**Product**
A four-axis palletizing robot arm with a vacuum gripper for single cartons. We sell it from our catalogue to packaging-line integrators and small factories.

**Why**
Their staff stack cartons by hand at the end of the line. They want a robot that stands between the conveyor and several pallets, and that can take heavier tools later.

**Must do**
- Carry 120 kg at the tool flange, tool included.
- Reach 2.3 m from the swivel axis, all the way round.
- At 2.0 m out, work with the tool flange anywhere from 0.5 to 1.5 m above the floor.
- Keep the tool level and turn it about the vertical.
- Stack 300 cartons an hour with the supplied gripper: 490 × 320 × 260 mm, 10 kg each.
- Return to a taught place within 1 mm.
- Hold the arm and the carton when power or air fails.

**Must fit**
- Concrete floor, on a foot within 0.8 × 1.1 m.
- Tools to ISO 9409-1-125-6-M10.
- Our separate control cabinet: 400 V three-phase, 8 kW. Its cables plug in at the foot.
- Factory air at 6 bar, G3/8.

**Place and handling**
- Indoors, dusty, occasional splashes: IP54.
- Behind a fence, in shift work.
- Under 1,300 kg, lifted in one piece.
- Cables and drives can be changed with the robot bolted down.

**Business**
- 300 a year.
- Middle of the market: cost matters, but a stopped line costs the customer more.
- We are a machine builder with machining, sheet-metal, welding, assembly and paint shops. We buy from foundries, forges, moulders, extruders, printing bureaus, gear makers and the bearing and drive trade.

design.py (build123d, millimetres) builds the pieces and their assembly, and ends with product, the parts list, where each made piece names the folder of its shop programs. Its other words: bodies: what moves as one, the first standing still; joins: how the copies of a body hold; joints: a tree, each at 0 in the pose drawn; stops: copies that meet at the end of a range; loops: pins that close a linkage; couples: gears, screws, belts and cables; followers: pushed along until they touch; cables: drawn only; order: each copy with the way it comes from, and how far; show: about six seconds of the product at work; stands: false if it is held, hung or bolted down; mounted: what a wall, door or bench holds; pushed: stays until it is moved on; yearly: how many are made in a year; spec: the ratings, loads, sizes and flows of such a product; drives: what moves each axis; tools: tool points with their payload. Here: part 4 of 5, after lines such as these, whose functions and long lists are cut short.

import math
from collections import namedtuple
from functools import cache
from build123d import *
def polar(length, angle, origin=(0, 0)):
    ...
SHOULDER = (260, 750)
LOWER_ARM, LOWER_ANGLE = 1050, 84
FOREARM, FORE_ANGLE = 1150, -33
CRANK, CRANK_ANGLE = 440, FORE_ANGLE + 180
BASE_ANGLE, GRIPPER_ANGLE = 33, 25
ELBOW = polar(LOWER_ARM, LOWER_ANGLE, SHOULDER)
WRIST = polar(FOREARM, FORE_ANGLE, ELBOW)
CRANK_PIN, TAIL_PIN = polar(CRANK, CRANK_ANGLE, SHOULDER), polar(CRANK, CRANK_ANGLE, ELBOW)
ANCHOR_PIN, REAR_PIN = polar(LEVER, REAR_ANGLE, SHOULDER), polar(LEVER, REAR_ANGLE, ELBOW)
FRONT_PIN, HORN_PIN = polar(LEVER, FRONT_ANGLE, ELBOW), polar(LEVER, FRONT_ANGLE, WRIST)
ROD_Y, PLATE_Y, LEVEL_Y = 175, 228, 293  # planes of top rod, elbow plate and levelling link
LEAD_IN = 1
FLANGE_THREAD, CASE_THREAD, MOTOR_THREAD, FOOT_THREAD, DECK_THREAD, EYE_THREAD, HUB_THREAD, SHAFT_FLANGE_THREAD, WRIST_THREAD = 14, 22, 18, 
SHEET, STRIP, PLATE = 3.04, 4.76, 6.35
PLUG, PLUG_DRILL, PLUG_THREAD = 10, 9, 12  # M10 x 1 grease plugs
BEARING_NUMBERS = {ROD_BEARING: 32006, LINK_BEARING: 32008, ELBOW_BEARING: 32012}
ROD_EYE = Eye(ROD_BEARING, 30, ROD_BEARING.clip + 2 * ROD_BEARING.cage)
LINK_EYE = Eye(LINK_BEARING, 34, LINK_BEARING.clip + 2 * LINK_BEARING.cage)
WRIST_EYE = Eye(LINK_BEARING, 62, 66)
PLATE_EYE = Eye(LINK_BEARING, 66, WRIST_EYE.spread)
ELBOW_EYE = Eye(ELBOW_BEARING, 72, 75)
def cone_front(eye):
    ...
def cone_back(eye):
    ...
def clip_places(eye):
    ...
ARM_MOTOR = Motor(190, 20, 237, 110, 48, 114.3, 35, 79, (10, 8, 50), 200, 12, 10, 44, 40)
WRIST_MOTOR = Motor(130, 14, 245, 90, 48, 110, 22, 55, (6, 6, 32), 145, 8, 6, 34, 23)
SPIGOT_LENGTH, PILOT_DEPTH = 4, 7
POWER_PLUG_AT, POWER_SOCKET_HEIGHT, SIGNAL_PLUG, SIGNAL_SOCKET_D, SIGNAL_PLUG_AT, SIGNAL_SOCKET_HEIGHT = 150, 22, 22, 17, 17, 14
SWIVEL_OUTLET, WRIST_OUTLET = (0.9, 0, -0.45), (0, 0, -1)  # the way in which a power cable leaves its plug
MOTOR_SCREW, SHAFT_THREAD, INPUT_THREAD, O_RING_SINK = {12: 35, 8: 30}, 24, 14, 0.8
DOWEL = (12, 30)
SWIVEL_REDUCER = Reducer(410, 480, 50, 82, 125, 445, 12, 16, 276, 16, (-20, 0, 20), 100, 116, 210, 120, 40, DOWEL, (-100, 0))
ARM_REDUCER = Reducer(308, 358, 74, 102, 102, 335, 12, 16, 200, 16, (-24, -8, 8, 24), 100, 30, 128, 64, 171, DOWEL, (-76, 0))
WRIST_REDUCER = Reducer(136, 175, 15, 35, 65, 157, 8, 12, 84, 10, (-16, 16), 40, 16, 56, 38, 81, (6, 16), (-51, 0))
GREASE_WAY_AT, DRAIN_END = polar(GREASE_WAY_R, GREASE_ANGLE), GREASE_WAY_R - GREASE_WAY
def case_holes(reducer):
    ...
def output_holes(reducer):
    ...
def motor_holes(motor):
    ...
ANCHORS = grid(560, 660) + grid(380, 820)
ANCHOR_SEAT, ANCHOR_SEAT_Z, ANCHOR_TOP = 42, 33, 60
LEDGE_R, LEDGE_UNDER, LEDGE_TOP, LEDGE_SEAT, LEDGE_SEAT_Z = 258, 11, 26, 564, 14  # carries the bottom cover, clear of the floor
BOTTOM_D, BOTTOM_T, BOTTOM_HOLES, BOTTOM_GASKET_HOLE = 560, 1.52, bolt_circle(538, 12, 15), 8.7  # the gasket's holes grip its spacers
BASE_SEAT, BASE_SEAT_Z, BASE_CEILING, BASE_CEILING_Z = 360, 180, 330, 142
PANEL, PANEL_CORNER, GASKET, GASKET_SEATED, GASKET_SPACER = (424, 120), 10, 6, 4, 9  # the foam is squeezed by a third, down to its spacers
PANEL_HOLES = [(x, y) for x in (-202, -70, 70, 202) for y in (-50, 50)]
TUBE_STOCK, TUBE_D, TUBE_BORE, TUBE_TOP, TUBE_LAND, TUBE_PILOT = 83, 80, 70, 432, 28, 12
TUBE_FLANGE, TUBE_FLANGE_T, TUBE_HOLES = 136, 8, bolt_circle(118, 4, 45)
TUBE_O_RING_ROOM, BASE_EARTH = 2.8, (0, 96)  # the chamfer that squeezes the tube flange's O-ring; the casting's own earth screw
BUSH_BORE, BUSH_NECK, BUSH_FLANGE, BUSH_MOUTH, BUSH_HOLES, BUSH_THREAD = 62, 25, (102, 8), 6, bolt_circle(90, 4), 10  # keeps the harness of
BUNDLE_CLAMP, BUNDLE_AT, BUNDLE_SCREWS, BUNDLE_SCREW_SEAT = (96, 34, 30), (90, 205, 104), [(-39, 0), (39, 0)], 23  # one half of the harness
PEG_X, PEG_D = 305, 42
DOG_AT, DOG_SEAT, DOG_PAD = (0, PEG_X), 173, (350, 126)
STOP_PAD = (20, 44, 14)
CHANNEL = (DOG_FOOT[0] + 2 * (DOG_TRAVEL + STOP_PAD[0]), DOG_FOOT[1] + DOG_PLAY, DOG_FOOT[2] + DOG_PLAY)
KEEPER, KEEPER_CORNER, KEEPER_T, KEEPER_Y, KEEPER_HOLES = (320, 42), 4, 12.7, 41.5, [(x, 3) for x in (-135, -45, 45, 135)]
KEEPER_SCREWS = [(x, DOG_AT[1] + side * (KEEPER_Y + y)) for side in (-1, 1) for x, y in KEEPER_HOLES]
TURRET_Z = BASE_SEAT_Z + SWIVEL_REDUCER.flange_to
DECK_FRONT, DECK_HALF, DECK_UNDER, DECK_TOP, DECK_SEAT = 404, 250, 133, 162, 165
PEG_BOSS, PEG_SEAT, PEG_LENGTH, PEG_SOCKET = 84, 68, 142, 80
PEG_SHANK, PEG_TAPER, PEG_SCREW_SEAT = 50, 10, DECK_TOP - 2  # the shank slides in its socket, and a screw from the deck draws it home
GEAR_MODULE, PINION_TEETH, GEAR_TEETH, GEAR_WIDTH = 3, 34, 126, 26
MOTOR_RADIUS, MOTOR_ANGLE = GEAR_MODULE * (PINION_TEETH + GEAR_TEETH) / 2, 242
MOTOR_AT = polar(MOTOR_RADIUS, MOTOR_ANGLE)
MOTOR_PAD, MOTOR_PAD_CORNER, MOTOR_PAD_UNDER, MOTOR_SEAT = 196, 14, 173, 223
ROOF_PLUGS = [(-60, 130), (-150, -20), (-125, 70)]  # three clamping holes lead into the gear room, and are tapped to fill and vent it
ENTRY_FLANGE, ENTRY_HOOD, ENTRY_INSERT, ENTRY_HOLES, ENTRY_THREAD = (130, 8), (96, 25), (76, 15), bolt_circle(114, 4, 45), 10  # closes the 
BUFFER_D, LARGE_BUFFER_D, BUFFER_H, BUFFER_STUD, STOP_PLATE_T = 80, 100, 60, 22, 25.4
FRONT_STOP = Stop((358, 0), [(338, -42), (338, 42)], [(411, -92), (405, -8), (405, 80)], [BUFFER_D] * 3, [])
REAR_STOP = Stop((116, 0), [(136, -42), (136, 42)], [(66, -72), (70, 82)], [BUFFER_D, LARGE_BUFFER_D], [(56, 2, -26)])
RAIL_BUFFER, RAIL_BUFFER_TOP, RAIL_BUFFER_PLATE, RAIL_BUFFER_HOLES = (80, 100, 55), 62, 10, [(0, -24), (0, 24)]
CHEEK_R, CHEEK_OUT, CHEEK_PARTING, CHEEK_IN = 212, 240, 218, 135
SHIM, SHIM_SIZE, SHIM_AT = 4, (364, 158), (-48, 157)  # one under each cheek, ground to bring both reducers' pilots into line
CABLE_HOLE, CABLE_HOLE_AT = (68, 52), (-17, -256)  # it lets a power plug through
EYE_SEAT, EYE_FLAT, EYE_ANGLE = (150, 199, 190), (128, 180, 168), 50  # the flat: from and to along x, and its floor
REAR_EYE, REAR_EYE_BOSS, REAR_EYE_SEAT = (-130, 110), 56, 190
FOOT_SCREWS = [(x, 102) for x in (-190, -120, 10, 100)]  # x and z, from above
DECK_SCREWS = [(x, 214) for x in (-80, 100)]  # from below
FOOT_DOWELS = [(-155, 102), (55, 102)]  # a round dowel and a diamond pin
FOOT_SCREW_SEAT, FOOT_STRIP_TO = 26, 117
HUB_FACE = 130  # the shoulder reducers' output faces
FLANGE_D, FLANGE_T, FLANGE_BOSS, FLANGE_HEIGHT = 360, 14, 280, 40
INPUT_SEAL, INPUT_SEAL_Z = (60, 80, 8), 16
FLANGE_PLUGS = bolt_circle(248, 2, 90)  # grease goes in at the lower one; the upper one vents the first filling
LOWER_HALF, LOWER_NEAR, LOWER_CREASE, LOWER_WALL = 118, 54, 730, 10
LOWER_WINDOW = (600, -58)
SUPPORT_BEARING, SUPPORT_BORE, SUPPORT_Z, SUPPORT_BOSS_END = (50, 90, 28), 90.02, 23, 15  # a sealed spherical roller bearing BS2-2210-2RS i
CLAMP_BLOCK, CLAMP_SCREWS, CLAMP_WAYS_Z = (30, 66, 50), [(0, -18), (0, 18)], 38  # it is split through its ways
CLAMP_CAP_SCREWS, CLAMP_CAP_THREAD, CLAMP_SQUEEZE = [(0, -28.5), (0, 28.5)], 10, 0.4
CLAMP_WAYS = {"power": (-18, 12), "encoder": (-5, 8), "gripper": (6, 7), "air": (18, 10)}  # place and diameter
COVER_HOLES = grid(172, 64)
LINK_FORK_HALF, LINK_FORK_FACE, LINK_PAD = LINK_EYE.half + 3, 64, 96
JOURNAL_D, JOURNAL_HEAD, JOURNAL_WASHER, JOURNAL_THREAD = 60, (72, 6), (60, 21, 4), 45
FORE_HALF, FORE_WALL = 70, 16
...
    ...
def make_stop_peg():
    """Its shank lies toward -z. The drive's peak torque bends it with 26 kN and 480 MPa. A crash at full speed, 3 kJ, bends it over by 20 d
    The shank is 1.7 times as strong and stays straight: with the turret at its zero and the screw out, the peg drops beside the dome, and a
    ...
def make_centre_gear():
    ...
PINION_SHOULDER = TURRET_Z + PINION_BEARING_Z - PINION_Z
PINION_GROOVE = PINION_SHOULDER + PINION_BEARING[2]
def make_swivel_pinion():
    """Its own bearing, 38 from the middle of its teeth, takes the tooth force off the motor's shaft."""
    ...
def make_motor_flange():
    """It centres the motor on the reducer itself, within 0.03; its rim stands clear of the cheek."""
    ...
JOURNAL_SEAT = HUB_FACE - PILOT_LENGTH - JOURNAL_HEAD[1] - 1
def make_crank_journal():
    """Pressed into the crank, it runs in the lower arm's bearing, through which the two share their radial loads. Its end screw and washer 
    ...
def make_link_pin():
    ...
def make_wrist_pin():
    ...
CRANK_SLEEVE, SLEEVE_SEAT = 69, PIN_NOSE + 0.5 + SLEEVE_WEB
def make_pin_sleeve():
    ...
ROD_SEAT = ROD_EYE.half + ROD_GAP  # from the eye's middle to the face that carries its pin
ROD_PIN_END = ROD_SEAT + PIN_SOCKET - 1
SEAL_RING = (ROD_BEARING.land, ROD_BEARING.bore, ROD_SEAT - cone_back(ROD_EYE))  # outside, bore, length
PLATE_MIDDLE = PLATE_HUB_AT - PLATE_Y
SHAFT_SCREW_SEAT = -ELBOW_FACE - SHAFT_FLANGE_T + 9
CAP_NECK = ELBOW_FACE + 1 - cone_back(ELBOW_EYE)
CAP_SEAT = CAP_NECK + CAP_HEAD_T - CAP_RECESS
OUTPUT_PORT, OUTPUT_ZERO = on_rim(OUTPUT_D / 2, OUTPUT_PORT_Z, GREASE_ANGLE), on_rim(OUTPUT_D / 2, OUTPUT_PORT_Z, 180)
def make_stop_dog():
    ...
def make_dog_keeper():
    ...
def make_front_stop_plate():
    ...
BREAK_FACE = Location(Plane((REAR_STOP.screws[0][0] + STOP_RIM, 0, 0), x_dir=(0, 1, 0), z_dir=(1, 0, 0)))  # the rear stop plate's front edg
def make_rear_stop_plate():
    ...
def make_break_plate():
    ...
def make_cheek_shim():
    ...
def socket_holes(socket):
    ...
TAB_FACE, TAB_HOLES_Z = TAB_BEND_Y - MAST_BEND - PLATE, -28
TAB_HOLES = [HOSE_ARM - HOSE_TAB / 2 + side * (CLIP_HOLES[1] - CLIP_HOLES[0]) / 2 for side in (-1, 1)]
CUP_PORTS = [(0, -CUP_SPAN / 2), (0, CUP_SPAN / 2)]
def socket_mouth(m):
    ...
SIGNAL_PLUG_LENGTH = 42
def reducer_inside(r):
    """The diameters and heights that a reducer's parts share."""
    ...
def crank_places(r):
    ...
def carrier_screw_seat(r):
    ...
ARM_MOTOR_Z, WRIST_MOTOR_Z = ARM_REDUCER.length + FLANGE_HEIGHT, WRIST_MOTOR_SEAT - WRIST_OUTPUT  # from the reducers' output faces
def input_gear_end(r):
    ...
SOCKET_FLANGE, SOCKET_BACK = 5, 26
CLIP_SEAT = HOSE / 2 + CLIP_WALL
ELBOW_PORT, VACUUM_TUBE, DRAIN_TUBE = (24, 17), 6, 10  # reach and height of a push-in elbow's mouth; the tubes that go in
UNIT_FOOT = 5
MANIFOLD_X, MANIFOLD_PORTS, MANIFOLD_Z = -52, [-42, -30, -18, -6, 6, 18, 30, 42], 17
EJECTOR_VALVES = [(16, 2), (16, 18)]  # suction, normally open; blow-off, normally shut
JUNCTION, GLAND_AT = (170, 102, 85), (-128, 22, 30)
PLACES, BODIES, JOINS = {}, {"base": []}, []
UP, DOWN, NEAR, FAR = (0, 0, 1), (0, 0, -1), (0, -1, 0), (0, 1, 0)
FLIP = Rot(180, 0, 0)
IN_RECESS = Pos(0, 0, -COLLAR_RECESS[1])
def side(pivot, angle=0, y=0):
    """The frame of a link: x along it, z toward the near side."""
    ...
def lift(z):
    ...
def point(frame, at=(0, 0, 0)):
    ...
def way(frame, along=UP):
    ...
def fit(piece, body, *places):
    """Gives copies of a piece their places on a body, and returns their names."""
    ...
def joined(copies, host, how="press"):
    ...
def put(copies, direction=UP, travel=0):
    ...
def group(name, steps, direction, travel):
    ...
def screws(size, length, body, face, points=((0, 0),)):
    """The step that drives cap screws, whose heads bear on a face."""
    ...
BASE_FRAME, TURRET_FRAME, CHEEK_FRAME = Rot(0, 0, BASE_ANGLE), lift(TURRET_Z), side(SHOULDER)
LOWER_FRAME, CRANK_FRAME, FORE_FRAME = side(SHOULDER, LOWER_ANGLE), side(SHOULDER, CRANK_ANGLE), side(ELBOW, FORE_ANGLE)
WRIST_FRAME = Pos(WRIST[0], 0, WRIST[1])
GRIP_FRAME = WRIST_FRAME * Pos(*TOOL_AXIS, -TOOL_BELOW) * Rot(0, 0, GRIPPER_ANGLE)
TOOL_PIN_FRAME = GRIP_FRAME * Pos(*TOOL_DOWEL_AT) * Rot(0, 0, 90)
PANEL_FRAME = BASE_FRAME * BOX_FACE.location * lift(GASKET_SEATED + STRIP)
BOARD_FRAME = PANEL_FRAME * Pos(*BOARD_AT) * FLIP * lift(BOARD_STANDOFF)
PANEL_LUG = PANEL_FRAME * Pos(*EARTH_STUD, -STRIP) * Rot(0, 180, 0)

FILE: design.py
BASE_LUG = BASE_FRAME * Pos(*BASE_EARTH, BASE_CEILING_Z) * Rot(0, 0, 90) * FLIP
DRAIN_FRAME = BASE_FRAME * Pos(*GREASE_WAY_AT, BASE_CEILING_Z) * Rot(0, 0, 150) * FLIP
DOG_FRAME = BASE_FRAME * Pos(*DOG_AT, DOG_SEAT - CHANNEL[2])
SWIVEL_MOTOR_FRAME = TURRET_FRAME * Pos(*MOTOR_AT, MOTOR_SEAT) * Rot(0, 0, MOTOR_ANGLE + 90)
NEAR_DRIVE, FAR_DRIVE = CHEEK_FRAME * lift(HUB_FACE), CHEEK_FRAME * Rot(0, 180, 0) * lift(HUB_FACE)
WRIST_DRIVE = WRIST_FRAME * Pos(*TOOL_AXIS, WRIST_OUTPUT)
LOWER_CLAMP, FORE_CLAMP = LOWER_FRAME * Pos(*LOWER_WINDOW, -LOWER_HALF), FORE_FRAME * Pos(*FORE_WINDOW, -FORE_HALF)
WRIST_SIDE = side(WRIST)
BREAK_FRAME = TURRET_FRAME * lift(MOTOR_SEAT) * BREAK_FACE

BREAK_SOCKETS = {line: BREAK_FRAME * Pos(x, BREAK_HEIGHT) * Rot(0, 180, 90) for line, (x, _) in BREAK_WAYS.items()}
PLUGS = {}  # the frames of each axis's power and signal plug


def twist_loop():
    """The sections of the bundle from the tube's foot to its clamp: x, y, z, heading and climb."""
    bend = [(*polar(TWIST_BEND - polar(TWIST_BEND, a)[0], TWIST_HEADING), TWIST_Z + TWIST_BEND - polar(TWIST_BEND, a)[1], TWIST_HEADING, a - 90) for a in (0, 30, 60, 90)]
    centre = polar(TWIST_TURN, TWIST_HEADING + 90, polar(TWIST_BEND, TWIST_HEADING))
    turn = [(*polar(TWIST_TURN, TWIST_HEADING - 90 + a, centre), TWIST_Z, TWIST_HEADING + a, 0) for a in (45, 90, 135)]
    orbit = [(*polar(TWIST_ORBIT, a), TWIST_Z, a + 90, 0) for a in (255, 290, 325, 359)]
    return bend + turn + orbit + TWIST_RISE


def bundle_frame(x, y, z, heading, climb, share=1):
    """A section of the bundle in the base, with z along it toward the tube. It has this share of the twist that the turret's stand gives."""
    return BASE_FRAME * Pos(x, y, z) * Rot(0, 0, heading) * Rot(0, -90 - climb, 0) * Rot(0, 0, share * SWIVEL_MIDDLE - BASE_ANGLE - TWIST_HEADING)


BUNDLE_FRAME = bundle_frame(*BUNDLE_AT, 90, 0)


def motor_steps(size, m, axis, body, frame, shaft_frame, gear, reach, outlet, gear_steps=None):
    """A motor takes its gear on the bench, goes in with it, and is plugged. Its screws are driven by a bit on an extension, down the reliefs in its corners."""
    rotor = f"{axis} rotor"
    unit = [copy for part in ("frame", "stator", "front bearing", "rear bearing", "brake", "encoder") for copy in fit(f"{size} motor {part}", body, frame)]
    unit += fit(f"{size} motor cap", body, frame * lift(m.length)) + fit(f"{size} motor O-ring", body, frame * lift(O_RING_SINK)) + fit(f"{size} motor rotor", rotor, shaft_frame)
    socket = frame * Location(Plane((0, -m.side / 2 - POWER_SOCKET_HEIGHT, POWER_PLUG_AT), x_dir=outlet, z_dir=NEAR))
    unit += fit(f"{size} motor socket", body, socket)
    piece, place, seat, length = gear
    wheel, entry = fit(piece, rotor, place), (way(frame, DOWN), m.shaft_length)
    fitted = group(f"{axis} pinion", [put(wheel), *gear_steps], *entry) if gear_steps else [put(wheel, *entry)]
    bench = [put(unit), *fitted, screws(m.end_screw, length, rotor, place * lift(seat) * FLIP)]
    power = socket * socket_mouth(m)
    signal = frame * facing((0, -m.cap / 2 - SIGNAL_SOCKET_HEIGHT, m.length + m.cap_length - SIGNAL_PLUG_AT), NEAR)
    PLUGS[axis] = power, signal
    return [*group(f"{axis} motor", bench, way(frame), reach), screws(m.screw, MOTOR_SCREW[m.screw], body, frame * lift(m.flange), motor_holes(m)),
            put(fit(f"{size} power plug", body, power), way(power), 15), put(fit("Encoder plug", body, signal), way(signal), 10)]


def reducer_unit(size, r, case_body, case, carrier_body, carrier):
    i, name = reducer_inside(r), f"{size} reducer"
    return [*fit(f"{name} carrier", carrier_body, carrier), *fit(f"{name} output O-ring", carrier_body, carrier * lift(O_RING_SINK)),
            *fit(f"{name} case", case_body, case), *fit(f"{name} seal", case_body, case * lift(i.seal[0])), *fit(f"{name} case O-ring", case_body, case * lift(r.flange_to - O_RING_SINK)),
            *fit(f"{name} outer race", case_body, *[case * lift(z) for z in i.bearings]), *fit(f"{name} inner race", carrier_body, *[carrier * lift(z) for z in i.bearings]),
            *(fit(f"{name} bolt O-ring", carrier_body, carrier * lift(O_RING_SINK)) if r != WRIST_REDUCER else []),
            *fit(f"{name} disc", carrier_body, *[carrier * lift(z) for z in i.discs]), *fit(f"{name} crankshaft", carrier_body, *[carrier * Pos(*at) for at in crank_places(r)])]


def dowel_step(r, body, face, host):
    """A reducer's carrier is centred by its pilot and clocked by a diamond pin, which is pressed into the host, with its collar on this face and its lands across the radius."""
    diameter, length = r.dowel
    return put(joined(fit(f"Diamond pin {diameter}x{length}", body, face * Pos(*r.dowel_at)), host), way(face), length)


def plug_step(body, place):
    return put(fit("Grease plug", body, place), way(place), PLUG_THREAD)


def eye_steps(eye, frame, link, link_body, pin, pin_body, spacer_name, sealed=(1, -1)):
    """An eye takes its circlips, two cup rings, two bearings back to back, and its seals; it is packed with grease for life.
    Both cups are pressed home first. The cones are then gauged in them on a sliding mandrel, and the spacer is ground to that size, plus 0.03 for the cones' own fit, less the preload.
    It is tried on the mandrel, and comes out again for correction with no cup disturbed.
    The cones lie loose in their cups until the pin is drawn through them, and a circlip is wound in to enter its groove"""
    b, faces = eye.bearing, {1: frame, -1: frame * FLIP}
    number = BEARING_NUMBERS[b]
    steps = [put(joined(fit(f"Circlip {b.od}", link_body, frame * lift(z)), link, "snap"), way(faces[1 if z >= 0 else -1]), eye.half + b.clip) for z in clip_places(eye)]
    steps += [put(fit(f"Cup ring {b.od}", link_body, face * lift(eye.spread / 2 - b.cage)), way(face), eye.half) for face in faces.values()]
    steps += [put(joined(fit(f"Bearing cup {number}", link_body, face * lift(eye.spread / 2)), link), way(face), eye.half) for face in faces.values()]
    steps.append(put(fit(spacer_name, pin_body, frame), way(faces[-1]), eye.half + eye.spread))
    steps += [put(joined(fit(f"Bearing cone {number}", pin_body, face * lift(cone_front(eye))), pin), way(face), eye.half) for face in faces.values()]
    return steps + [put(joined(fit(f"Lip seal {b.land}x{b.od}", link_body, faces[end] * lift(eye.half - LEAD_IN) * FLIP), link), way(faces[end]), b.seal + 3) for end in sealed]


def fork_pin_steps(pin, sleeve, frame, face, eye, body):
    """The sleeve goes in first, and backs the cones on the press's anvil while the pin is pushed through."""
    back = frame * lift(cone_back(eye))
    return [put(fit(sleeve, body, back), NEAR, CRANK_SLEEVE + 4), put(fit(pin, body, frame), FAR, face + cone_back(eye) + PIN_NOSE + 2),
            screws(6, 20, body, frame * FLIP * lift(face + PIN_FLANGE_T), PIN_HOLES), screws(12, 35, body, back * lift(SLEEVE_SEAT))]


def rod_pin_steps(frame, link, link_body, body):
    """The frame's z points from the eye to the boss that carries the pin."""
    seat = frame * lift(ROD_SEAT + PIN_SOCKET + PIN_WEB)
    return [put(fit("Rod pin", body, frame), way(frame, DOWN), ROD_PIN_END + ROD_EYE.half + 2),
            put(fit("Washer M12", body, seat), way(frame), 40), screws(12, 35, body, seat * lift(PIN_WASHER)) | {"travel": 70},
            put(joined(fit("End cover 55", link_body, frame * lift(LEAD_IN - ROD_EYE.half)), link), way(frame, DOWN), END_COVER_T + 3)]


def rod_steps(piece, body, frame, ends):
    """A levelling rod with its two eyes filled; ends lists each eye's frame, its pin and the body that carries this."""
    link = fit(piece, body, frame)
    steps = [put(link)]
    for end, pin, pin_body in ends:
        steps += eye_steps(ROD_EYE, end, link[0], body, pin, pin_body, "Rod spacer", sealed=[1])
        steps.append(put(fit("Seal ring", pin_body, end * lift(cone_back(ROD_EYE))), way(end), SEAL_RING[2] + 2))
    return steps


def loop_clamp_steps(body, frame, grip, reach):
    """The lines are marked at their loops' lengths, and laid between the two halves with their marks at the clamp's end."""
    seat, height = frame * grip_seat(grip), 2 * LOOP_CLAMP[2]
    return [*[put(fit("Loop clamp", body, half), way(seat), reach) for half in (seat, seat * lift(height) * Rot(0, 180, 0))], screws(5, 30, body, seat * lift(height), CLAMP_CAP_SCREWS) | {"travel": max(reach, 32)}]


def clamp_steps(body, face):
    """The finished harness is laid into the open clamp, and the cap is screwed down on it."""
    return [put(fit("Harness clamp", body, face) + fit("Harness clamp cap", body, face)), screws(4, 20, body, face * lift(CLAMP_BLOCK[2]), CLAMP_CAP_SCREWS)]


def cover_steps(body, face):
    """The harness clamp is closed in front of the window, and hangs from the access cover; the face's z points into the arm."""
    outside = face * FLIP * lift(SHEET)
    bench = [*clamp_steps(body, face), put(fit("Access cover", body, face * FLIP), FAR, 10), screws(6, 16, body, outside, CLAMP_SCREWS)]
    return [*group(f"{body} cover", bench, FAR, CLAMP_BLOCK[2] + 5), screws(6, 12, body, outside, COVER_HOLES)]


def clip_steps(piece, body, frame):
    return [put(fit(piece, body, frame), way(frame, NEAR), 10), screws(5, 12, body, frame * Pos(0, CLIP_SEAT - CLIP_FOOT) * UPRIGHT, [(x, 0) for x in CLIP_HOLES])]


def lug_steps(lug):
    """An earth wire's lug lies on bare metal, under a toothed washer."""
    return [put(fit("Earth lug", "base", lug), way(lug), 14), put(fit("Toothed washer M6", "base", lug * lift(LUG_T)), way(lug), 14)]


def bundle_steps(panel):
    """The harness is clamped, with the swivel at mid-range, on a shelf behind the panel while this lies in front of its window."""
    clamp = BASE_FRAME * Pos(*BUNDLE_AT)
    shelf = joined(fit("Clamp shelf", "base", clamp * lift(-BUNDLE_CLAMP[1] - STRIP)), panel, "weld")
    halves = fit("Bundle clamp", "base", clamp * FLIP * UPRIGHT, clamp * UPRIGHT)
    layers = halves[:1], joined(fit("Bundle insert", "base", BUNDLE_FRAME * lift(-ENTRY_INSERT[1] / 2)), halves[0], "clamp"), halves[1:]
    return [put(shelf, way(PANEL_FRAME, DOWN), 10)], [*[put(layer, UP, 50) for layer in layers], screws(6, 50, "base", clamp * lift(BUNDLE_CLAMP[1] - BUNDLE_SCREW_SEAT), BUNDLE_SCREWS) | {"travel": 80}]


def bottom_steps():
    """The gasket and its spacers are laid on the cover, and go up with it."""
    seat = BASE_FRAME * lift(LEDGE_SEAT_Z) * FLIP
    bench = [put(fit("Bottom cover", "base", seat * lift(GASKET_SEATED))), put(fit("Bottom gasket", "base", seat * lift((GASKET_SEATED - GASKET) / 2)), UP, 10),
             put(fit("Gasket spacer", "base", *[seat * Pos(*at) for at in BOTTOM_HOLES]), UP, 10)]
    return [*group("bottom cover", bench, DOWN, 20), screws(6, 16, "base", seat * lift(GASKET_SEATED + BOTTOM_T), BOTTOM_HOLES)]


def panel_steps():
    panel = fit("Connector panel", "base", PANEL_FRAME * lift(-STRIP))
    out, inward = way(PANEL_FRAME), way(PANEL_FRAME, DOWN)
    shelf, clamp = bundle_steps(panel[0])
    bench = [put(panel), *shelf, put(joined(fit("Standoff", "base", *[BOARD_FRAME * Pos(*at, -BOARD_STANDOFF) for at in BOARD_HOLES]), panel[0]), out, BOARD_STANDOFF + 2)]
    for piece, socket in (("Power socket", POWER_SOCKET), ("Signal socket", SIGNAL_SOCKET)):
        bench += [put(fit(piece, "base", PANEL_FRAME * Pos(*socket[0])), out, SOCKET_BACK + 2), screws(4, 10, "base", PANEL_FRAME * lift(SOCKET_FLANGE), socket_holes(socket))]
    for piece, at in (("Air inlet", AIR_INLET), ("Grease outlet", GREASE_OUTLET)):
        bench += [put(fit(piece, "base", PANEL_FRAME * Pos(*at)), out, 25), put(fit(f"{piece} nut", "base", PANEL_FRAME * Pos(*at, -STRIP) * FLIP), inward, 25)]
    bench += [put(fit("Outlet plug", "base", PANEL_FRAME * Pos(*GREASE_OUTLET, 16)), out, 15),
              screws(6, 16, "base", PANEL_FRAME, [EARTH_STUD]), *lug_steps(PANEL_LUG), put(fit("Nut M6", "base", PANEL_LUG * lift(LUG_T + TOOTHED_WASHER)), inward, 14),
              put(fit("Battery board", "base", BOARD_FRAME), inward, 10), screws(3, 8, "base", BOARD_FRAME * lift(BOARD_T), BOARD_HOLES),
              put(fit("Panel gasket", "base", PANEL_FRAME * lift(-STRIP - (GASKET + GASKET_SEATED) / 2)), inward, PANEL_OUT),
              put(fit("Gasket spacer", "base", *[PANEL_FRAME * Pos(*at, -STRIP - GASKET_SEATED) for at in PANEL_HOLES]), inward, 10)]
    return [*group("connector panel", bench + clamp, out, PANEL_OUT), screws(6, 20, "base", PANEL_FRAME, PANEL_HOLES)]


def stop_dog_steps():
    pads = fit("Stop pad", "base", *[DOG_FRAME * Pos(end * (CHANNEL[0] - STOP_PAD[0]) / 2, 0) for end in (-1, 1)])
    keepers = fit("Dog keeper", "base", *[DOG_FRAME * Rot(0, 0, angle) * Pos(0, KEEPER_Y, CHANNEL[2]) for angle in (0, 180)])
    return [put(joined(pads, "Base-1", "glue"), UP, 20), put(fit("Stop dog", "stop dog", DOG_FRAME), UP, 20), put(keepers, UP, 50),
            put(fit("Countersunk screw M12x30", "base", *[BASE_FRAME * Pos(*at, DOG_SEAT + KEEPER_T) for at in KEEPER_SCREWS]), UP, 35)]


def buffer_steps(piece, stop):
    seat = TURRET_FRAME * lift(MOTOR_SEAT)
    top = seat * lift(STOP_PLATE_T)
    buffers = [copy for at, d in zip(stop.buffers, stop.sizes) for copy in fit("Buffer" if d == BUFFER_D else "Large buffer", "turret", top * Pos(*at))]
    return [put(fit(piece, "turret", seat), UP, 20), screws(16, 50, "turret", top, stop.screws), put(buffers, UP, BUFFER_STUD + 2)]


def break_steps():
    """The sockets are on the arms' half of the harness, and the plugs on the base's."""
    sockets = {"power": "Power break socket", "encoder": "Signal break socket", "gripper": "Signal break socket", "air": "Air union"}
    plugs = {"power": "Wrist power plug", "encoder": "Encoder plug", "gripper": "Encoder plug"}
    back = way(BREAK_FRAME, DOWN)
    bench = [put(fit("Break plate", "turret", BREAK_FRAME)), *[put(fit(piece, "turret", BREAK_SOCKETS[line]), back, BREAK_TAIL + 2) for line, piece in sockets.items()]]
    return [*group("break plate", bench, UP, 100), screws(6, 16, "turret", BREAK_FRAME * lift(STRIP), BREAK_SCREWS) | {"travel": 340},
            *[put(fit(piece, "turret", BREAK_SOCKETS[line] * lift(BREAK_MOUTH)), back, 11) for line, piece in plugs.items()]]


def pinion_bearing_steps(pinion):
    """The inner ring is pressed on up to its collar; the outer one slides into the turret's H7 seat, since the motor's bearing locates the shaft."""
    seat = pinion * lift(PINION_SHOULDER)
    return [put(joined(fit("Pinion bearing inner", "swivel rotor", seat), "Swivel pinion-1") + fit("Pinion bearing outer", "turret", seat), UP, PINION_LENGTH),
            put(joined(fit("Shaft circlip 60", "swivel rotor", pinion * lift(PINION_GROOVE + PINION_CLIP[2] / 2)), "Swivel pinion-1", "snap"), UP, PINION_LENGTH)]


def bush_steps():
    """The bush at the tube's foot and the swivel's grease drain go in from below."""
    bush = BASE_FRAME * lift(BASE_CEILING_Z - TUBE_FLANGE_T)
    return [put(fit("Tube bush", "base", bush), DOWN, BUSH_NECK + 5), screws(4, 16, "base", bush * FLIP * lift(BUSH_FLANGE[1]), BUSH_HOLES), put(fit("Drain elbow", "base", DRAIN_FRAME), DOWN, 12)]


def swivel_steps():
    """The cheeks are tried on the deck with a mandrel through both pilots, and their shims are ground until it turns by hand with the screws tight: in line within 0.02."""
    r, drive = SWIVEL_REDUCER, lift(BASE_SEAT_Z)
    turret, gear = fit("Turret", "turret", TURRET_FRAME), Rot(0, 0, MOTOR_ANGLE + 180 / GEAR_TEETH)
    reducer = [put(reducer_unit("Swivel", r, "turret", drive, "base", drive * BASE_FRAME) + fit("Swivel reducer input", "centre gear", drive * gear)),
               put(fit("Centre gear", "centre gear", gear * lift(GEAR_Z)), UP, 12), screws(8, 20, "centre gear", gear * lift(GEAR_Z + GEAR_WEB), GEAR_HOLES)]
    deck = TURRET_FRAME * lift(DECK_SEAT)
    near = [put(fit("Near cheek", "turret", CHEEK_FRAME)), *[screws(8, 10, "turret", CHEEK_FRAME * place) for place in CHEEK_FITTING_PLACES]]
    bench = [put(turret), *group("swivel reducer", reducer, DOWN, 100), screws(12, 50, "turret", drive * lift(r.flange_from) * FLIP, case_holes(r)),
             put(joined(fit("Lip seal 80x100", "turret", deck * lift(-1) * FLIP), turret[0]), UP, 15),
             put(fit("Stop peg", "turret", TURRET_FRAME * Pos(PEG_X, 0, PEG_SEAT) * FLIP), DOWN, PEG_SOCKET + 2), screws(12, 35, "turret", TURRET_FRAME * Pos(PEG_X, 0, PEG_SCREW_SEAT)),
             put(fit("Grease plug", "turret", *[TURRET_FRAME * Pos(*at, DECK_TOP - 2) for at in ROOF_PLUGS]), UP, 12),
             put(joined(fit("Dowel 12x30", "turret", *[deck * Pos(*at, -DOWEL[1] / 2) for at in on_deck(FOOT_DOWELS[:1])]), turret[0]), UP, DOWEL[1]),
             put(joined(fit("Diamond pin 12x30", "turret", *[deck * Pos(*at) * IN_RECESS for at in on_deck(FOOT_DOWELS[1:])]), turret[0]), UP, DOWEL[1]),
             put(fit("Cheek shim", "turret", *[deck * Pos(SHOULDER[0], 0) * way_up for way_up in (lift(0), lift(SHIM) * FLIP)]), UP, DOWEL[1]),
             *group("near cheek", near, UP, DOWEL[1]), put(fit("Far cheek", "turret", CHEEK_FRAME), UP, DOWEL[1]),
             screws(16, 45, "turret", deck * lift(FOOT_SCREW_SEAT), on_deck(FOOT_SCREWS)), screws(16, 55, "turret", TURRET_FRAME * lift(DECK_SCREW_SEAT) * FLIP, on_deck(DECK_SCREWS)),
             put(fit("Eye bolt", "turret", *[Pos(SHOULDER[0] + EYE_SEAT[0], s * EYE_SEAT[2], SHOULDER[1] + EYE_SEAT[1]) * Rot(0, 0, EYE_ANGLE) for s in (-1, 1)]), UP, EYE_THREAD),
             put(fit("Eye bolt", "turret", TURRET_FRAME * Pos(*REAR_EYE, REAR_EYE_SEAT)), UP, EYE_THREAD)]
    ceiling, mesh = BASE_FRAME * lift(BASE_CEILING_Z), Pos(*MOTOR_AT) * Rot(0, 0, MOTOR_ANGLE + 180)
    pinion = ("Swivel pinion", mesh * lift(PINION_Z), PINION_SCREW_SEAT, 80)
    tube = [put(fit("Tube flange", "base", ceiling)), put(fit("Tube O-ring", "base", ceiling * lift(O_RING_SINK)), UP, 15), put(joined(fit("Cable tube", "base", ceiling), "Tube flange-1"), UP, 25)]
    front_stop, rear_stop = buffer_steps("Front stop plate", FRONT_STOP), buffer_steps("Rear stop plate", REAR_STOP)
    entry = fit("Cable entry frame", "turret", deck) + fit("Cable entry insert", "turret", deck * lift(ENTRY_HOOD[1] - ENTRY_INSERT[1]))
    return [dowel_step(r, "base", drive * BASE_FRAME * IN_RECESS, "Base-1"), *group("turret", bench, UP, 20), screws(16, 65, "base", ceiling * FLIP, output_holes(r)),
            *group("cable tube", tube, DOWN, TUBE_TOP), screws(6, 20, "base", ceiling * FLIP * lift(TUBE_FLANGE_T), TUBE_HOLES), *bush_steps(),
            *lug_steps(BASE_LUG), screws(6, 12, "base", BASE_LUG * lift(LUG_T + TOOTHED_WASHER)), put(entry, UP, 10), screws(5, 16, "turret", deck * lift(ENTRY_FLANGE[1]), ENTRY_HOLES),
            *motor_steps("Arm", ARM_MOTOR, "swivel", "turret", SWIVEL_MOTOR_FRAME, mesh * lift(TURRET_Z + MOTOR_SEAT), pinion, 180, SWIVEL_OUTLET, pinion_bearing_steps(pinion[1])),
            *rear_stop, *break_steps(), *front_stop]


def shoulder_drive_steps(axis, drive, output):
    """One shoulder drive: its reducer turns with the output frame, on the body of that name. Its diamond pin is pressed in on the bench, with the carrier's back on the anvil."""
    r, seat = ARM_REDUCER, drive * lift(ARM_REDUCER.length)
    flange, out = fit("Motor flange", "turret", seat), way(drive)
    gear = ("Arm reducer input", drive, input_gear_end(r), 70)
    unit = reducer_unit("Arm", r, "turret", drive, axis, output)
    return [*group(f"{axis} reducer", [put(unit), dowel_step(r, axis, output * FLIP, unit[0])], out, 130), screws(16, 110, axis, output * lift(carrier_screw_seat(r)), output_holes(r)),
            put(flange, out, 20), screws(12, 60, "turret", seat * lift(FLANGE_T), case_holes(r)),
            put(joined(fit("Lip seal 60x80", "turret", seat * lift(INPUT_SEAL_Z + INPUT_SEAL[2]) * FLIP), flange[0]), out, 30),
            put(fit("Grease plug", "turret", *[seat * Pos(*at, FLANGE_HEIGHT) for at in FLANGE_PLUGS]), out, 10),
            *motor_steps("Arm", ARM_MOTOR, axis, "turret", drive * lift(ARM_MOTOR_Z), drive * lift(ARM_MOTOR_Z), gear, 150, DOWN)]


def shoulder_steps():
    """The bearing and the journal's screw go in through the bore for the far reducer's pilot."""
    arm, crank = fit("Lower arm", "lower arm", LOWER_FRAME), fit("Crank", "crank", CRANK_FRAME)
    seat, washer, spread, lug = lift(SUPPORT_Z), CRANK_FRAME * lift(SUPPORT_Z) * FLIP, LOWER_FRAME * SPREAD_SEAT, LOWER_FRAME * LUG_SEAT
    bearing = fit("Support bearing outer", "lower arm", LOWER_FRAME * seat) + joined(fit("Support bearing inner", "crank", CRANK_FRAME * seat), "Crank journal-1")
    journal = joined(fit("Crank journal", "crank", CRANK_FRAME * lift(JOURNAL_SEAT)), crank[0])
    bench = [put(arm), plug_step("lower arm", LOWER_FRAME * LOWER_PORT), *[screws(8, 10, "lower arm", LOWER_FRAME * place) for place in LOWER_FITTING_PLACES], put(bearing, FAR, 190),
             put(fit("Buffer", "lower arm", spread), way(spread), BUFFER_STUD + 2), put(fit("Buffer rail", "lower arm", lug), way(lug), 10),
             screws(8, 20, "lower arm", lug * lift(RAIL_BUFFER_PLATE), RAIL_BUFFER_HOLES) | {"travel": RAIL_BUFFER[2] + 12},
             *group("crank", [put(crank), put(journal, NEAR, 110), plug_step("crank", CRANK_FRAME * CRANK_PORT)], NEAR, 200),
             put(fit("Journal washer", "crank", washer), FAR, 170), screws(20, 45, "crank", washer * lift(JOURNAL_WASHER[2])) | {"travel": 200}]
    return [*group("shoulder", bench, UP, 500), *shoulder_drive_steps("lower arm", FAR_DRIVE, LOWER_FRAME * FLIP * lift(HUB_FACE)),
            *shoulder_drive_steps("crank", NEAR_DRIVE, CRANK_FRAME * lift(HUB_FACE))]


def elbow_steps():
    forearm, link = fit("Forearm", "forearm", FORE_FRAME), fit("Drive link", "drive link", side(CRANK_PIN, LOWER_ANGLE))
    pivot, crank_pin, tail_pin = side(ELBOW, LOWER_ANGLE), side(CRANK_PIN, CRANK_ANGLE), side(TAIL_PIN, FORE_ANGLE)
    saddles = [FORE_FRAME * Pos(mouth.hub, 0) * Rot(0, 0, mouth.facing) for mouth in FORE_MOUTHS]
    arm = [put(forearm), *eye_steps(ELBOW_EYE, pivot, forearm[0], "forearm", "Elbow shaft-1", "lower arm", "Elbow spacer"),
           *eye_steps(WRIST_EYE, side(WRIST), forearm[0], "forearm", "Wrist pin-1", "wrist", "Cone spacer"),
           *[put(joined(fit("Mouth liner", "forearm", saddle), forearm[0], "glue"), way(saddle, (1, 0, 0)), 130) for saddle in saddles]]
    bar = [put(link), *eye_steps(LINK_EYE, crank_pin, link[0], "drive link", "Link pin-1", "crank", "Link spacer"),
           *eye_steps(LINK_EYE, tail_pin, link[0], "drive link", "Link pin-2", "forearm", "Link spacer")]
    cap = pivot * lift(cone_back(ELBOW_EYE))
    return [*group("forearm", arm, UP, 250), put(fit("Elbow cap", "lower arm", cap), NEAR, CAP_NECK + 2), put(fit("Elbow shaft", "lower arm", pivot), FAR, 220),
            screws(8, 20, "lower arm", pivot * lift(SHAFT_SCREW_SEAT) * FLIP, SHAFT_HOLES), screws(16, 60, "lower arm", cap * lift(CAP_SEAT)),
            *group("drive link", bar, way(CRANK_FRAME, (1, 0, 0)), 200),
            *fork_pin_steps("Link pin", "Crank sleeve", crank_pin, LINK_FORK_FACE, LINK_EYE, "crank"), *fork_pin_steps("Link pin", "Pin sleeve", tail_pin, LINK_FORK_FACE, LINK_EYE, "forearm")]

def wrist_steps():
    r, output = WRIST_REDUCER, GRIP_FRAME * lift(OUTPUT_TOP)
    wrist, motor = fit("Wrist body", "wrist", WRIST_FRAME), WRIST_DRIVE * lift(WRIST_MOTOR_Z)
    hub, flange = fit("Output hub", "tool", GRIP_FRAME), fit("Tool flange", "tool", GRIP_FRAME)
    pin = joined(fit("Diamond pin 10x18", "tool", TOOL_PIN_FRAME * lift(TOOL_T) * FLIP * IN_RECESS), hub[0])
    bench = [put(wrist), put(joined(fit("Lip seal 35x52", "wrist", motor * lift(-PILOT_DEPTH - WRIST_SEAL[2]) * FLIP), wrist[0]), UP, 25),
             *[plug_step("wrist", WRIST_FRAME * place) for place in WRIST_PLUGS],
             put(fit("Clamp bracket", "wrist", WRIST_SIDE * lift(-EAR_IN)), NEAR, 20),
             screws(6, 50, "wrist", WRIST_SIDE * lift(WRIST_CLAMP_SEAT - HORN_OUT) * FLIP, [(x, -z) for x, z in WRIST_CLAMP_SCREWS]),
             put(reducer_unit("Wrist", r, "wrist", WRIST_DRIVE, "tool", output), DOWN, 40), screws(8, 35, "wrist", WRIST_DRIVE * lift(r.flange_from) * FLIP, case_holes(r)),
             *group("output hub", [put(hub), put(pin, DOWN, TOOL_DOWEL[1] + TOOL_T), dowel_step(r, "tool", output * IN_RECESS, hub[0]), plug_step("tool", GRIP_FRAME * OUTPUT_PORT)], DOWN, 12),
             screws(10, 30, "tool", output * FLIP * lift(OUTPUT_SCREW_SEAT), output_holes(r)),
             put(flange, DOWN, 30), screws(12, 30, "tool", GRIP_FRAME * lift(TOOL_SCREW_SEAT) * FLIP, TOOL_SCREWS),
             *motor_steps("Wrist", WRIST_MOTOR, "tool", "wrist", motor, motor, ("Wrist reducer input", WRIST_DRIVE, input_gear_end(r), 60), 120, WRIST_OUTLET)]
    return [*group("wrist", bench, way(FORE_FRAME, (1, 0, 0)), 200), *fork_pin_steps("Wrist pin", "Pin sleeve", side(WRIST), HORN_PIN_FACE, WRIST_EYE, "wrist"),
            put(joined(fit("End cover 50", "wrist", side(WRIST) * lift(EAR_FACE) * FLIP), wrist[0]), NEAR, 10)]


def levelling_steps():
    front, horn = side(FRONT_PIN, 0, ROD_Y) * FLIP, side(HORN_PIN, 0, ROD_Y)
    anchor, rear = side(ANCHOR_PIN, 0, LEVEL_Y), side(REAR_PIN, 0, LEVEL_Y)
    plate, hub = fit("Elbow plate", "elbow plate", side(ELBOW, 0, PLATE_Y)), side(ELBOW) * lift(PLATE_MIDDLE)
    washer = hub * FLIP * lift(cone_back(PLATE_EYE))
    return [*group("top rod", rod_steps("Top rod", "top rod", side(FRONT_PIN, FORE_ANGLE, ROD_Y), [(horn, "Rod pin-1", "wrist"), (front, "Rod pin-2", "elbow plate")]), FAR, 20),
            *rod_pin_steps(horn, "Top rod-1", "top rod", "wrist"),
            *group("elbow plate", [put(plate), *eye_steps(PLATE_EYE, hub, plate[0], "elbow plate", "Elbow shaft-1", "lower arm", "Cone spacer", sealed=[1])], FAR, 2 * PLATE_EYE.half),
            put(fit("End washer", "lower arm", washer), FAR, 20), put(fit("Countersunk screw M12x30", "lower arm", washer * lift(END_WASHER[1])), FAR, 35),
            put(joined(fit("End cover 68", "elbow plate", hub * lift(LEAD_IN - PLATE_EYE.half)), plate[0]), FAR, 10), *rod_pin_steps(front, "Top rod-1", "top rod", "elbow plate"),
            *group("levelling link", rod_steps("Levelling link", "levelling link", side(ANCHOR_PIN, LOWER_ANGLE, LEVEL_Y), [(anchor, "Rod pin-3", "turret"), (rear, "Rod pin-4", "elbow plate")]), FAR, 20),
            *rod_pin_steps(anchor, "Levelling link-1", "levelling link", "turret"), *rod_pin_steps(rear, "Levelling link-1", "levelling link", "elbow plate")]


GUIDE_FRAME = WRIST_FRAME * Pos(*GUIDE_AT, MAST_TO + PLATE)
HOSE_ARM_FRAME = GUIDE_FRAME * lift(GUIDE_H) * Rot(0, 0, HOSE_ARM_ANGLE)
MAST_SLIDE = HOSE_ARM_FRAME * Pos(TAB_HOLES[0] - CLIP_HOLES[0], TAB_FACE - CLIP_SEAT, TAB_HOLES_Z)


def mast_steps():
    foot, head = fit("Mast foot", "wrist", WRIST_FRAME), fit("Mast head", "wrist", GUIDE_FRAME * lift(-PLATE))
    tube = joined(joined(fit("Mast tube", "wrist", WRIST_FRAME * Pos(*MAST_AT, MAST_FROM)), foot[0], "weld"), head[0], "weld")
    upper = GUIDE_FRAME * lift(GUIDE_H + PLATE)
    bench = [put(foot), put(tube, UP, 10), put(head, UP, 10), put(fit("Hose guide", "wrist", GUIDE_FRAME), UP, 10), put(fit("Hose arm", "wrist", HOSE_ARM_FRAME), UP, 10),
             put(fit("Hose guide", "wrist", upper), UP, 10), screws(6, 75, "wrist", upper * lift(GUIDE_H), GUIDE_HOLES), *clip_steps("Hose slide", "wrist", MAST_SLIDE)]
    return [*group("mast", bench, UP, 120), screws(6, 35, "wrist", WRIST_FRAME * UPRIGHT * lift(MAST_SCREW_SEAT - HORN_OUT) * FLIP, [(x, -z) for x, z in MAST_SCREWS])]


RAIL_TOP = GRIP_FRAME * lift(-GRIP_PLATE_T)
BAR_TOP = RAIL_TOP * lift(-RAIL)
POST_FRAME = RAIL_TOP * Pos(POST_AT, -(RAIL_SPAN + RAIL) / 2, -RAIL / 2) * UPRIGHT
POST_CLIP_FRAMES = [GRIP_FRAME * Pos(POST_AT - sum(CLIP_HOLES) / 2, -(RAIL_SPAN + RAIL) / 2 - PLATE - CLIP_SEAT, z) for z in POST_CLIPS]
JUNCTION_FRAME, EJECTOR_FRAME = (RAIL_TOP * Pos(x, 0, PLATE) for x in SHELF_AT)
CUPS_AT = [(x, y) for x in CUP_BAR_AT for _, y in CUP_PORTS]
ELBOW_FRAMES = [BAR_TOP * Pos(x, y) * Rot(0, 0, 180 if x == CUP_BAR_AT[-1] else 0) for x, y in CUPS_AT]


def slot_nut_steps(face, points):
    """The nuts slide along the rails' slots to their places."""
    return [put(fit("Slot nut", "tool", face * Pos(*at)), way(GRIP_FRAME, (-1, 0, 0)), RAIL_LENGTH) for at in sorted(points, reverse=True)]


def gripper_steps():
    shelf_screws, bar_screws = ([(x, y) for x in row for _, y in SHELF_HOLES] for row in (SHELF_AT, CUP_BAR_AT))
    under = BAR_TOP * lift(-CUP_BAR[2])
    cups = [under * Pos(*at) for at in CUPS_AT]
    bench = [put(fit("Gripper plate", "tool", RAIL_TOP)), put(joined(fit("Centring ring", "tool", GRIP_FRAME), "Gripper plate-1"), UP, 12),
             put(joined(fit("Diamond pin 10x18", "tool", TOOL_PIN_FRAME * IN_RECESS), "Gripper plate-1"), UP, TOOL_DOWEL[1]),
             put(fit("Gripper rail", "tool", *[RAIL_TOP * Pos(*at, -RAIL / 2) for at in SHELF_HOLES]), DOWN, 10),
             *slot_nut_steps(RAIL_TOP, GRIP_HOLES + shelf_screws), *slot_nut_steps(BAR_TOP * FLIP, bar_screws), *slot_nut_steps(POST_FRAME, POST_HOLES),
             screws(8, 20, "tool", GRIP_FRAME, GRIP_HOLES)]
    bars = []
    for k, x in enumerate(CUP_BAR_AT):
        pair = slice(2 * k, 2 * k + 2)
        bar = [put(fit("Cup bar", "tool", under * Pos(x, 0))), put(fit("Push-in elbow", "tool", *ELBOW_FRAMES[pair]), UP, 12),
               *[put(fit("Cup fitting", "tool", cup) + fit("Suction cup", "tool", cup), DOWN, 12) for cup in cups[pair]]]
        bars += group(f"cup bar {k + 1}", bar, DOWN, 30)
    bench += [put(fit("Valve shelf", "tool", *[RAIL_TOP * Pos(x, 0) for x in SHELF_AT]), UP, 10), screws(8, 16, "tool", RAIL_TOP * lift(PLATE), shelf_screws),
              put(fit("Junction box", "tool", JUNCTION_FRAME) + fit("Hose gland", "tool", JUNCTION_FRAME), UP, 10), put(fit("Ejector", "tool", EJECTOR_FRAME) + fit("Ejector valve", "tool", *[EJECTOR_FRAME * Pos(*at) for at in EJECTOR_VALVES]), UP, 10),
              *[screws(5, 12, "tool", frame * lift(UNIT_FOOT), UNIT_HOLES) for frame in (JUNCTION_FRAME, EJECTOR_FRAME)],
              put(fit("Hose post", "tool", POST_FRAME), way(POST_FRAME), 10), screws(8, 16, "tool", POST_FRAME * lift(PLATE), POST_HOLES),
              *[step for frame in POST_CLIP_FRAMES for step in clip_steps("Hose clip", "tool", frame)]]
    return [*group("gripper", bench, DOWN, 30), screws(10, 25, "tool", RAIL_TOP * FLIP, TOOL_HOLES),
            *bars, screws(8, 30, "tool", under * FLIP, bar_screws), put(joined(fit("Cable tie", "tool", GRIP_FRAME), "Gripper rail-1", "tie")) | {"in_place": "tied"},
            put(fit("Carton", "tool", under * lift(-CUP_HEIGHT)), DOWN, 20)]


def anchor_steps():
    stack = (("Anchor rod", 0), ("Washer M20", ANCHOR_SEAT_Z), ("Nut M20", ANCHOR_SEAT_Z + 3))
    return [{"put": fit(piece, "base", BASE_FRAME * Pos(*at, z)), "path": [(0, 0, ANCHOR_TOP), way(BASE_FRAME, at)]} for piece, z in stack for at in ANCHORS]


ORDER = [put(fit("Base", "base", BASE_FRAME)), *stop_dog_steps(), *swivel_steps(), *shoulder_steps(), *elbow_steps(), *wrist_steps(), *levelling_steps(),
         *loop_clamp_steps("lower arm", LOWER_FRAME, LOWER_GRIP, 170), *loop_clamp_steps("forearm", FORE_FRAME, HUMP_GRIP, 120),
         *loop_clamp_steps("forearm", FORE_FRAME, TIP_GRIP, 45), *loop_clamp_steps("wrist", WRIST_SIDE, WRIST_GRIP, 25),
         *cover_steps("lower arm", LOWER_CLAMP), *cover_steps("forearm", FORE_CLAMP), *panel_steps(), *bottom_steps(), *mast_steps(),
         *anchor_steps(), *gripper_steps()]


# ---------------------------------------------------------------- harness and hoses
ALONG, BACK = (1, 0, 0), (-1, 0, 0)
WORLD = Location()
POWER, SIGNAL, AIR, EARTH = "#d9701e rubber", "black rubber", "#2f62b5 plastic", "#9ab52f plastic"


def leg(body, frame, *points):
    """Points of a cable's way in a frame; a point may bring its direction: (point, direction)."""
    return [(body, Vector(point(frame, p[0])), Vector(way(frame, p[1]))) if len(p) == 2 else (body, Vector(point(frame, p)), None) for p in points]


def cable(diameter, finish, *legs):
    stops = [stop for part in legs for stop in part]
    through = []
    for k, (body, at, heading) in enumerate(stops):
        chords = [(b[1] - a[1]).normalized() for a, b in zip(stops[max(k - 1, 0):k + 1], stops[max(k, 1):k + 2])]
        through.append([body, [round(v, 1) for v in at], [round(v, 3) for v in (heading or sum(chords, Vector())).normalized()]])
    return {"d": diameter, "finish": finish, "through": through}


def up_the_swivel(line):
    """From the connector panel through the clamp and the loop in the base, and up the swivel's tube. To renew the harness, the panel is drawn out, the clamp opened and the sockets' modules unclipped;
    it is then pulled up through the opened cable entry, and trails a cord that draws the new one down, modules first."""
    _, (x, y), (across, high) = LINES[line]
    loop = twist_loop()
    clamped = [BUNDLE_FRAME * lift(end * BUNDLE_CLAMP[2] / 2) for end in (-1, 1)]
    sections = [bundle_frame(*at, share=(k + 5) / (len(loop) + 5)) for k, at in enumerate(loop)]
    return (leg("base", PANEL_FRAME, ((across, high, -SOCKET_BACK if line != "air" else -22), DOWN), *([CROSSINGS[line]] if line in CROSSINGS else []))
            + [stop for frame in clamped + sections[::-1] for stop in leg("base", frame, ((x, y, 0), UP))]
            + leg("turret", TURRET_FRAME, *[((x, y, DECK_SEAT + z), UP) for z in (0, ENTRY_HOOD[1])]))


def into_power_plug(axis, body, m):
    return leg(body, PLUGS[axis][0], ((0, 0, m.plug), DOWN))


def into_signal_plug(axis, body):
    return leg(body, PLUGS[axis][1], ((0, 0, SIGNAL_PLUG_LENGTH), DOWN))


def shoulder_cables(axis, s, power_way, encoder_way):
    """Past the rear buffers and out through a cheek; s is the side."""
    x, z, out = SHOULDER[0] + CABLE_HOLE_AT[0], SHOULDER[1] + CABLE_HOLE_AT[1], (0, s, 0)
    return [cable(14, SIGNAL, up_the_swivel(f"{axis} power"), leg("turret", WORLD, *power_way, ((x - 12, s * 190, z), out), ((x - 12, s * CHEEK_OUT, z), out)), into_power_plug(axis, "turret", ARM_MOTOR)),
            cable(8, SIGNAL, up_the_swivel(f"{axis} encoder"), leg("turret", WORLD, *encoder_way, ((x + 12, s * 185, z), out), ((x + 12, s * CHEEK_OUT, z), out), (285, s * 360, 535), (275, s * 490, 570)),
                  into_signal_plug(axis, "turret"))]


def up_to_the_break(line, *between):
    """The base's half of one of the arms' lines, to its plug on the break plate."""
    plug = {"power": WRIST_MOTOR.plug, "air": 0}.get(line, SIGNAL_PLUG_LENGTH)
    return up_the_swivel(line) + leg("turret", WORLD, *between) + leg("turret", BREAK_SOCKETS[line], ((0, 0, BREAK_MOUTH + plug), DOWN))


def along_the_arms(line):
    """From the break plate into the lower arm's hub, and through both arms to the wrist. It moves only in the hub, and in the loops at elbow and wrist; between these it is clamped fast."""
    o, y = CLAMP_WAYS[line][0], BREAK_WAYS[line][0]
    clamped = lambda body, frame: leg(body, frame, *[((x * CLAMP_BLOCK[0], o, CLAMP_WAYS_Z), ALONG) for x in (-0.5, 0.5)])
    planar = lambda body, frame, places: leg(body, frame, *[((*at, -o), (*polar(1, heading), 0)) for at, heading in places])
    gripped = lambda body, frame, grip: planar(body, frame, [(polar(x * LOOP_CLAMP[0], grip.heading, grip.at), grip.heading) for x in (-0.5, 0.5)])
    shift = 40 + o - y
    return (leg("turret", BREAK_SOCKETS[line], ((0, 0, -BREAK_TAIL), DOWN))
            + leg("turret", WORLD, ((233, y + 0.25 * shift, 567), (1, shift / 100, 1)), ((256, y + 0.75 * shift, 630), (0, shift / 200, 1)))
            + leg("lower arm", LOWER_FRAME, (0, -5, -40 - o), (200, -60, -40 - o), (420, -75 + 0.7 * o, -55 - 0.7 * o)) + clamped("lower arm", LOWER_CLAMP)
            + leg("lower arm", LOWER_FRAME, ((700, -22 + 0.7 * o, -40 - 0.7 * o), (1, 0.8, 0.9))) + gripped("lower arm", LOWER_FRAME, LOWER_GRIP)
            + planar("forearm", FORE_FRAME, ELBOW_LOOP) + gripped("forearm", FORE_FRAME, HUMP_GRIP)
            + leg("forearm", FORE_FRAME, (410, 90 + 0.7 * o, -16 - 0.7 * o)) + clamped("forearm", FORE_CLAMP)
            + leg("forearm", FORE_FRAME, (740, 52 + 0.7 * o, -16 - 0.7 * o), (900, 18, -o)) + gripped("forearm", FORE_FRAME, TIP_GRIP)
            + planar("forearm", FORE_FRAME * Pos(FOREARM, 0) * Rot(0, 0, -FORE_ANGLE), WRIST_LOOP[:1]) + planar("wrist", WRIST_SIDE, WRIST_LOOP[1:]) + gripped("wrist", WRIST_SIDE, WRIST_GRIP))


def down_the_hose(shift=0):
    """From the hose's open mouth, through the mast's guides and the clips, round the gripper to the junction box. As the gripper turns, the arch pays out through the hose slide, and springs back."""
    x, y, z = GLAND_AT
    wrist, grip = Pos(0, shift, 0) * WRIST_FRAME, Pos(0, shift, 0) * GRIP_FRAME
    return (leg("wrist", wrist, ((530, 60, 98), UP), (505, 53, 205), (365, 20, 362), ((*GUIDE_AT, MAST_TO - 10), UP), ((*GUIDE_AT, 660), UP), (335, -52, 790))
            + leg("wrist", Pos(0, shift, 0) * MAST_SLIDE, ((0, 0, 100), DOWN), ((0, 0, 0), DOWN)) + leg("wrist", wrist, (445, -108, 380), (515, -82, 110))
            + [stop for frame in POST_CLIP_FRAMES[::-1] for stop in leg("tool", Pos(0, shift, 0) * frame, ((0, 0, 0), DOWN))]
            + leg("tool", grip, (110, -205, -78), (-70, -210, -72), TIE_AT, (-380, -160, 20)) + leg("tool", Pos(0, shift, 0) * JUNCTION_FRAME, ((x, y - 22, z), FAR)))


def across_the_gripper(diameter, finish, y, end):
    """From the junction box past the tool flange to the ejector."""
    return cable(diameter, finish, leg("tool", JUNCTION_FRAME, ((JUNCTION[0] / 2, y - 85, 28), ALONG)), leg("tool", GRIP_FRAME, ((0, y, 22), ALONG), (170, y, 45)), leg("tool", EJECTOR_FRAME, (end, NEAR)))


def vacuum_tube(elbow, x, y):
    bar = CUP_BAR_AT.index(x)
    port, level = math.copysign(MANIFOLD_PORTS[len(CUP_BAR_AT) + bar], y), -GRIP_PLATE_T - RAIL + ELBOW_PORT[1]
    under_plate = [((144, port, -10), (-0.5, 0, -1)), ((95, port, level), BACK)]
    between = [under_plate + [((-90, port, level), BACK)], under_plate + [((40, port, level), BACK)], [((144, 1.2 * port, -10), (-0.5, y / 200, -1))], [((154, (port + y) / 2, -10), (0, y / 150, -1))]][bar]
    return cable(VACUUM_TUBE, "#9a9cc0 plastic", leg("tool", EJECTOR_FRAME, ((MANIFOLD_X, port, MANIFOLD_Z), BACK)), leg("tool", GRIP_FRAME, *between), leg("tool", elbow, ((ELBOW_PORT[0], 0, ELBOW_PORT[1]), BACK)))


CABLES = [
    cable(14, POWER, up_the_swivel("swivel power"), leg("turret", WORLD, (-14, -70, 531), (14, -170, 552), (13, -261, 560), (-25, -355, 569)), into_power_plug("swivel", "turret", ARM_MOTOR)),
    cable(8, SIGNAL, up_the_swivel("swivel encoder"), leg("turret", WORLD, (-26, -58, 532), (14, -170, 572), (2, -262, 578), (-73, -323, 606), (-148, -366, 677)), into_signal_plug("swivel", "turret")),
    *shoulder_cables("crank", -1, [(5, -61, 528), (68, -136, 515), (194, -132, 493)], [(7, -46, 492), (55, -125, 476), (190, -112, 482)]),
    *shoulder_cables("lower arm", 1, [(65, 5, 524), (161, 5, 517), (235, 82, 496)], [(76, -8, 516), (170, -5, 516), (249, 85, 498)]),
    cable(12, POWER, up_to_the_break("power", (38, -16, 510))), cable(8, SIGNAL, up_to_the_break("encoder", (28, 8, 524))),
    cable(7, SIGNAL, up_to_the_break("gripper", (34, 30, 521))), cable(10, AIR, up_to_the_break("air", (18, 19, 519), (80, 25, 530))),
    cable(12, POWER, along_the_arms("power"), leg("wrist", WRIST_FRAME, ((151, -62, 98), (0.3, -0.9, 0.2)), ((165, -137, 42), (-0.2, -0.2, -1)), ((143, -123, -71), (0.5, 0.2, -0.8)), ((206, -115, -95), (1, 0.1, 0.3))), into_power_plug("tool", "wrist", WRIST_MOTOR)),
    cable(8, SIGNAL, along_the_arms("encoder"), leg("wrist", WRIST_FRAME, (158, -35, 92), ((172, -96, 105), (0.1, -1, 0)), ((214, -141, 128), (0.9, 0.1, 0.5))), into_signal_plug("tool", "wrist")),
    cable(7, SIGNAL, along_the_arms("gripper"), leg("wrist", WRIST_FRAME, ((156, 40, 82), (0.6, 0.8, 0)), ((205, 72, 51), (1, 0.1, 0)), ((300, 72, 48), ALONG), (375, 68, 92), ((480, 58, 59), ALONG)), down_the_hose(-7)),
    cable(10, AIR, along_the_arms("air"), leg("wrist", WRIST_FRAME, ((160, 67, 96), (0.6, 0.8, 0)), ((230, 79, 30), (0.6, -0.5, -0.6)), ((306, 78, 12), (1, 0.3, -0.1)), (367, 74, -11), (450, 70, -54), (522, 68, 0)), down_the_hose(7)),
    cable(HOSE, "black plastic", down_the_hose()),
    across_the_gripper(10, AIR, 122, (30, 27, 25)), across_the_gripper(5, SIGNAL, 106, (10, 25, 64)),
    *[vacuum_tube(elbow, *at) for elbow, at in zip(ELBOW_FRAMES, CUPS_AT)],
    *[cable(3, "red plastic", leg("base", BOARD_FRAME, ((*at, BOARD_T), UP), (at[0] - 8, at[1], 45)), leg("base", PANEL_FRAME, (50, 12 - 4 * k, -62), ((-12 + 8 * k, 8, -SOCKET_BACK), UP))) for k, at in enumerate(BOARD_PLUGS)],
    cable(5, EARTH, leg("base", PANEL_LUG, ((LUG_LENGTH, 0, LUG_BARREL / 2), ALONG)), leg("base", PANEL_FRAME, (-98, 32, -21), (-104, 25, -61), (-74, 10, -66), ((-64, 10, -SOCKET_BACK), UP))),
    cable(5, EARTH, leg("base", BASE_LUG, ((LUG_LENGTH, 0, LUG_BARREL / 2), ALONG), (60, 0, 14)),
          leg("base", PANEL_FRAME, (71, 13, -187), (125, 16, -150), (71, 21, -121), (-58, 19, -115), (-145, 17, -84), ((-160, 10, -SOCKET_BACK), UP))),
    cable(DRAIN_TUBE, "white plastic", leg("base", DRAIN_FRAME, ((ELBOW_PORT[0], 0, ELBOW_PORT[1]), ALONG)), leg("base", BASE_FRAME, (-113, 108, 116), (-196, 60, 104), (-243, 103, 100), (-179, 201, 98)),
          leg("base", PANEL_FRAME, (85, 22, -95), ((*GREASE_OUTLET, -22), UP))),
]


def copies(piece, shape):
    return [place * shape for place in PLACES[piece]]


if __name__ == "__main__":
    assembly = Compound(children=[
        *copies("Base", make_base()),  # Base
        *copies("Turret", make_turret()),  # Turret
        *copies("Near cheek", make_near_cheek()),  # Near cheek
        *copies("Far cheek", make_far_cheek()),  # Far cheek
        *copies("Cheek shim", make_cheek_shim()),  # Cheek shim
        *copies("Lower arm", make_lower_arm()),  # Lower arm
        *copies("Crank", make_crank()),  # Crank
        *copies("Drive link", make_drive_link()),  # Drive link
        *copies("Forearm", make_forearm()),  # Forearm
        *copies("Levelling link", make_levelling_link()),  # Levelling link
        *copies("Elbow plate", make_elbow_plate()),  # Elbow plate
        *copies("Top rod", make_top_rod()),  # Top rod
        *copies("Wrist body", make_wrist_body()),  # Wrist body
        *copies("Cable tube", make_cable_tube()),  # Cable tube
        *copies("Tube flange", make_tube_flange()),  # Tube flange
        *copies("Stop peg", make_stop_peg()),  # Stop peg
        *copies("Stop dog", make_stop_dog()),  # Stop dog
        *copies("Dog keeper", make_dog_keeper()),  # Dog keeper
        *copies("Front stop plate", make_front_stop_plate()),  # Front stop plate
        *copies("Rear stop plate", make_rear_stop_plate()),  # Rear stop plate
        *copies("Break plate", make_break_plate()),  # Break plate
        *copies("Tube bush", make_tube_bush()),  # Tube bush
        *copies("Mouth liner", make_mouth_liner()),  # Mouth liner
        *copies("Centre gear", make_centre_gear()),  # Centre gear
        *copies("Swivel pinion", make_swivel_pinion()),  # Swivel pinion
        *copies("Motor flange", make_motor_flange()),  # Motor flange
        *copies("Crank journal", make_crank_journal()),  # Crank journal
        *copies("Link pin", make_link_pin()),  # Link pin
        *copies("Wrist pin", make_wrist_pin()),  # Wrist pin
        *copies("Pin sleeve", make_pin_sleeve()),  # Pin sleeve
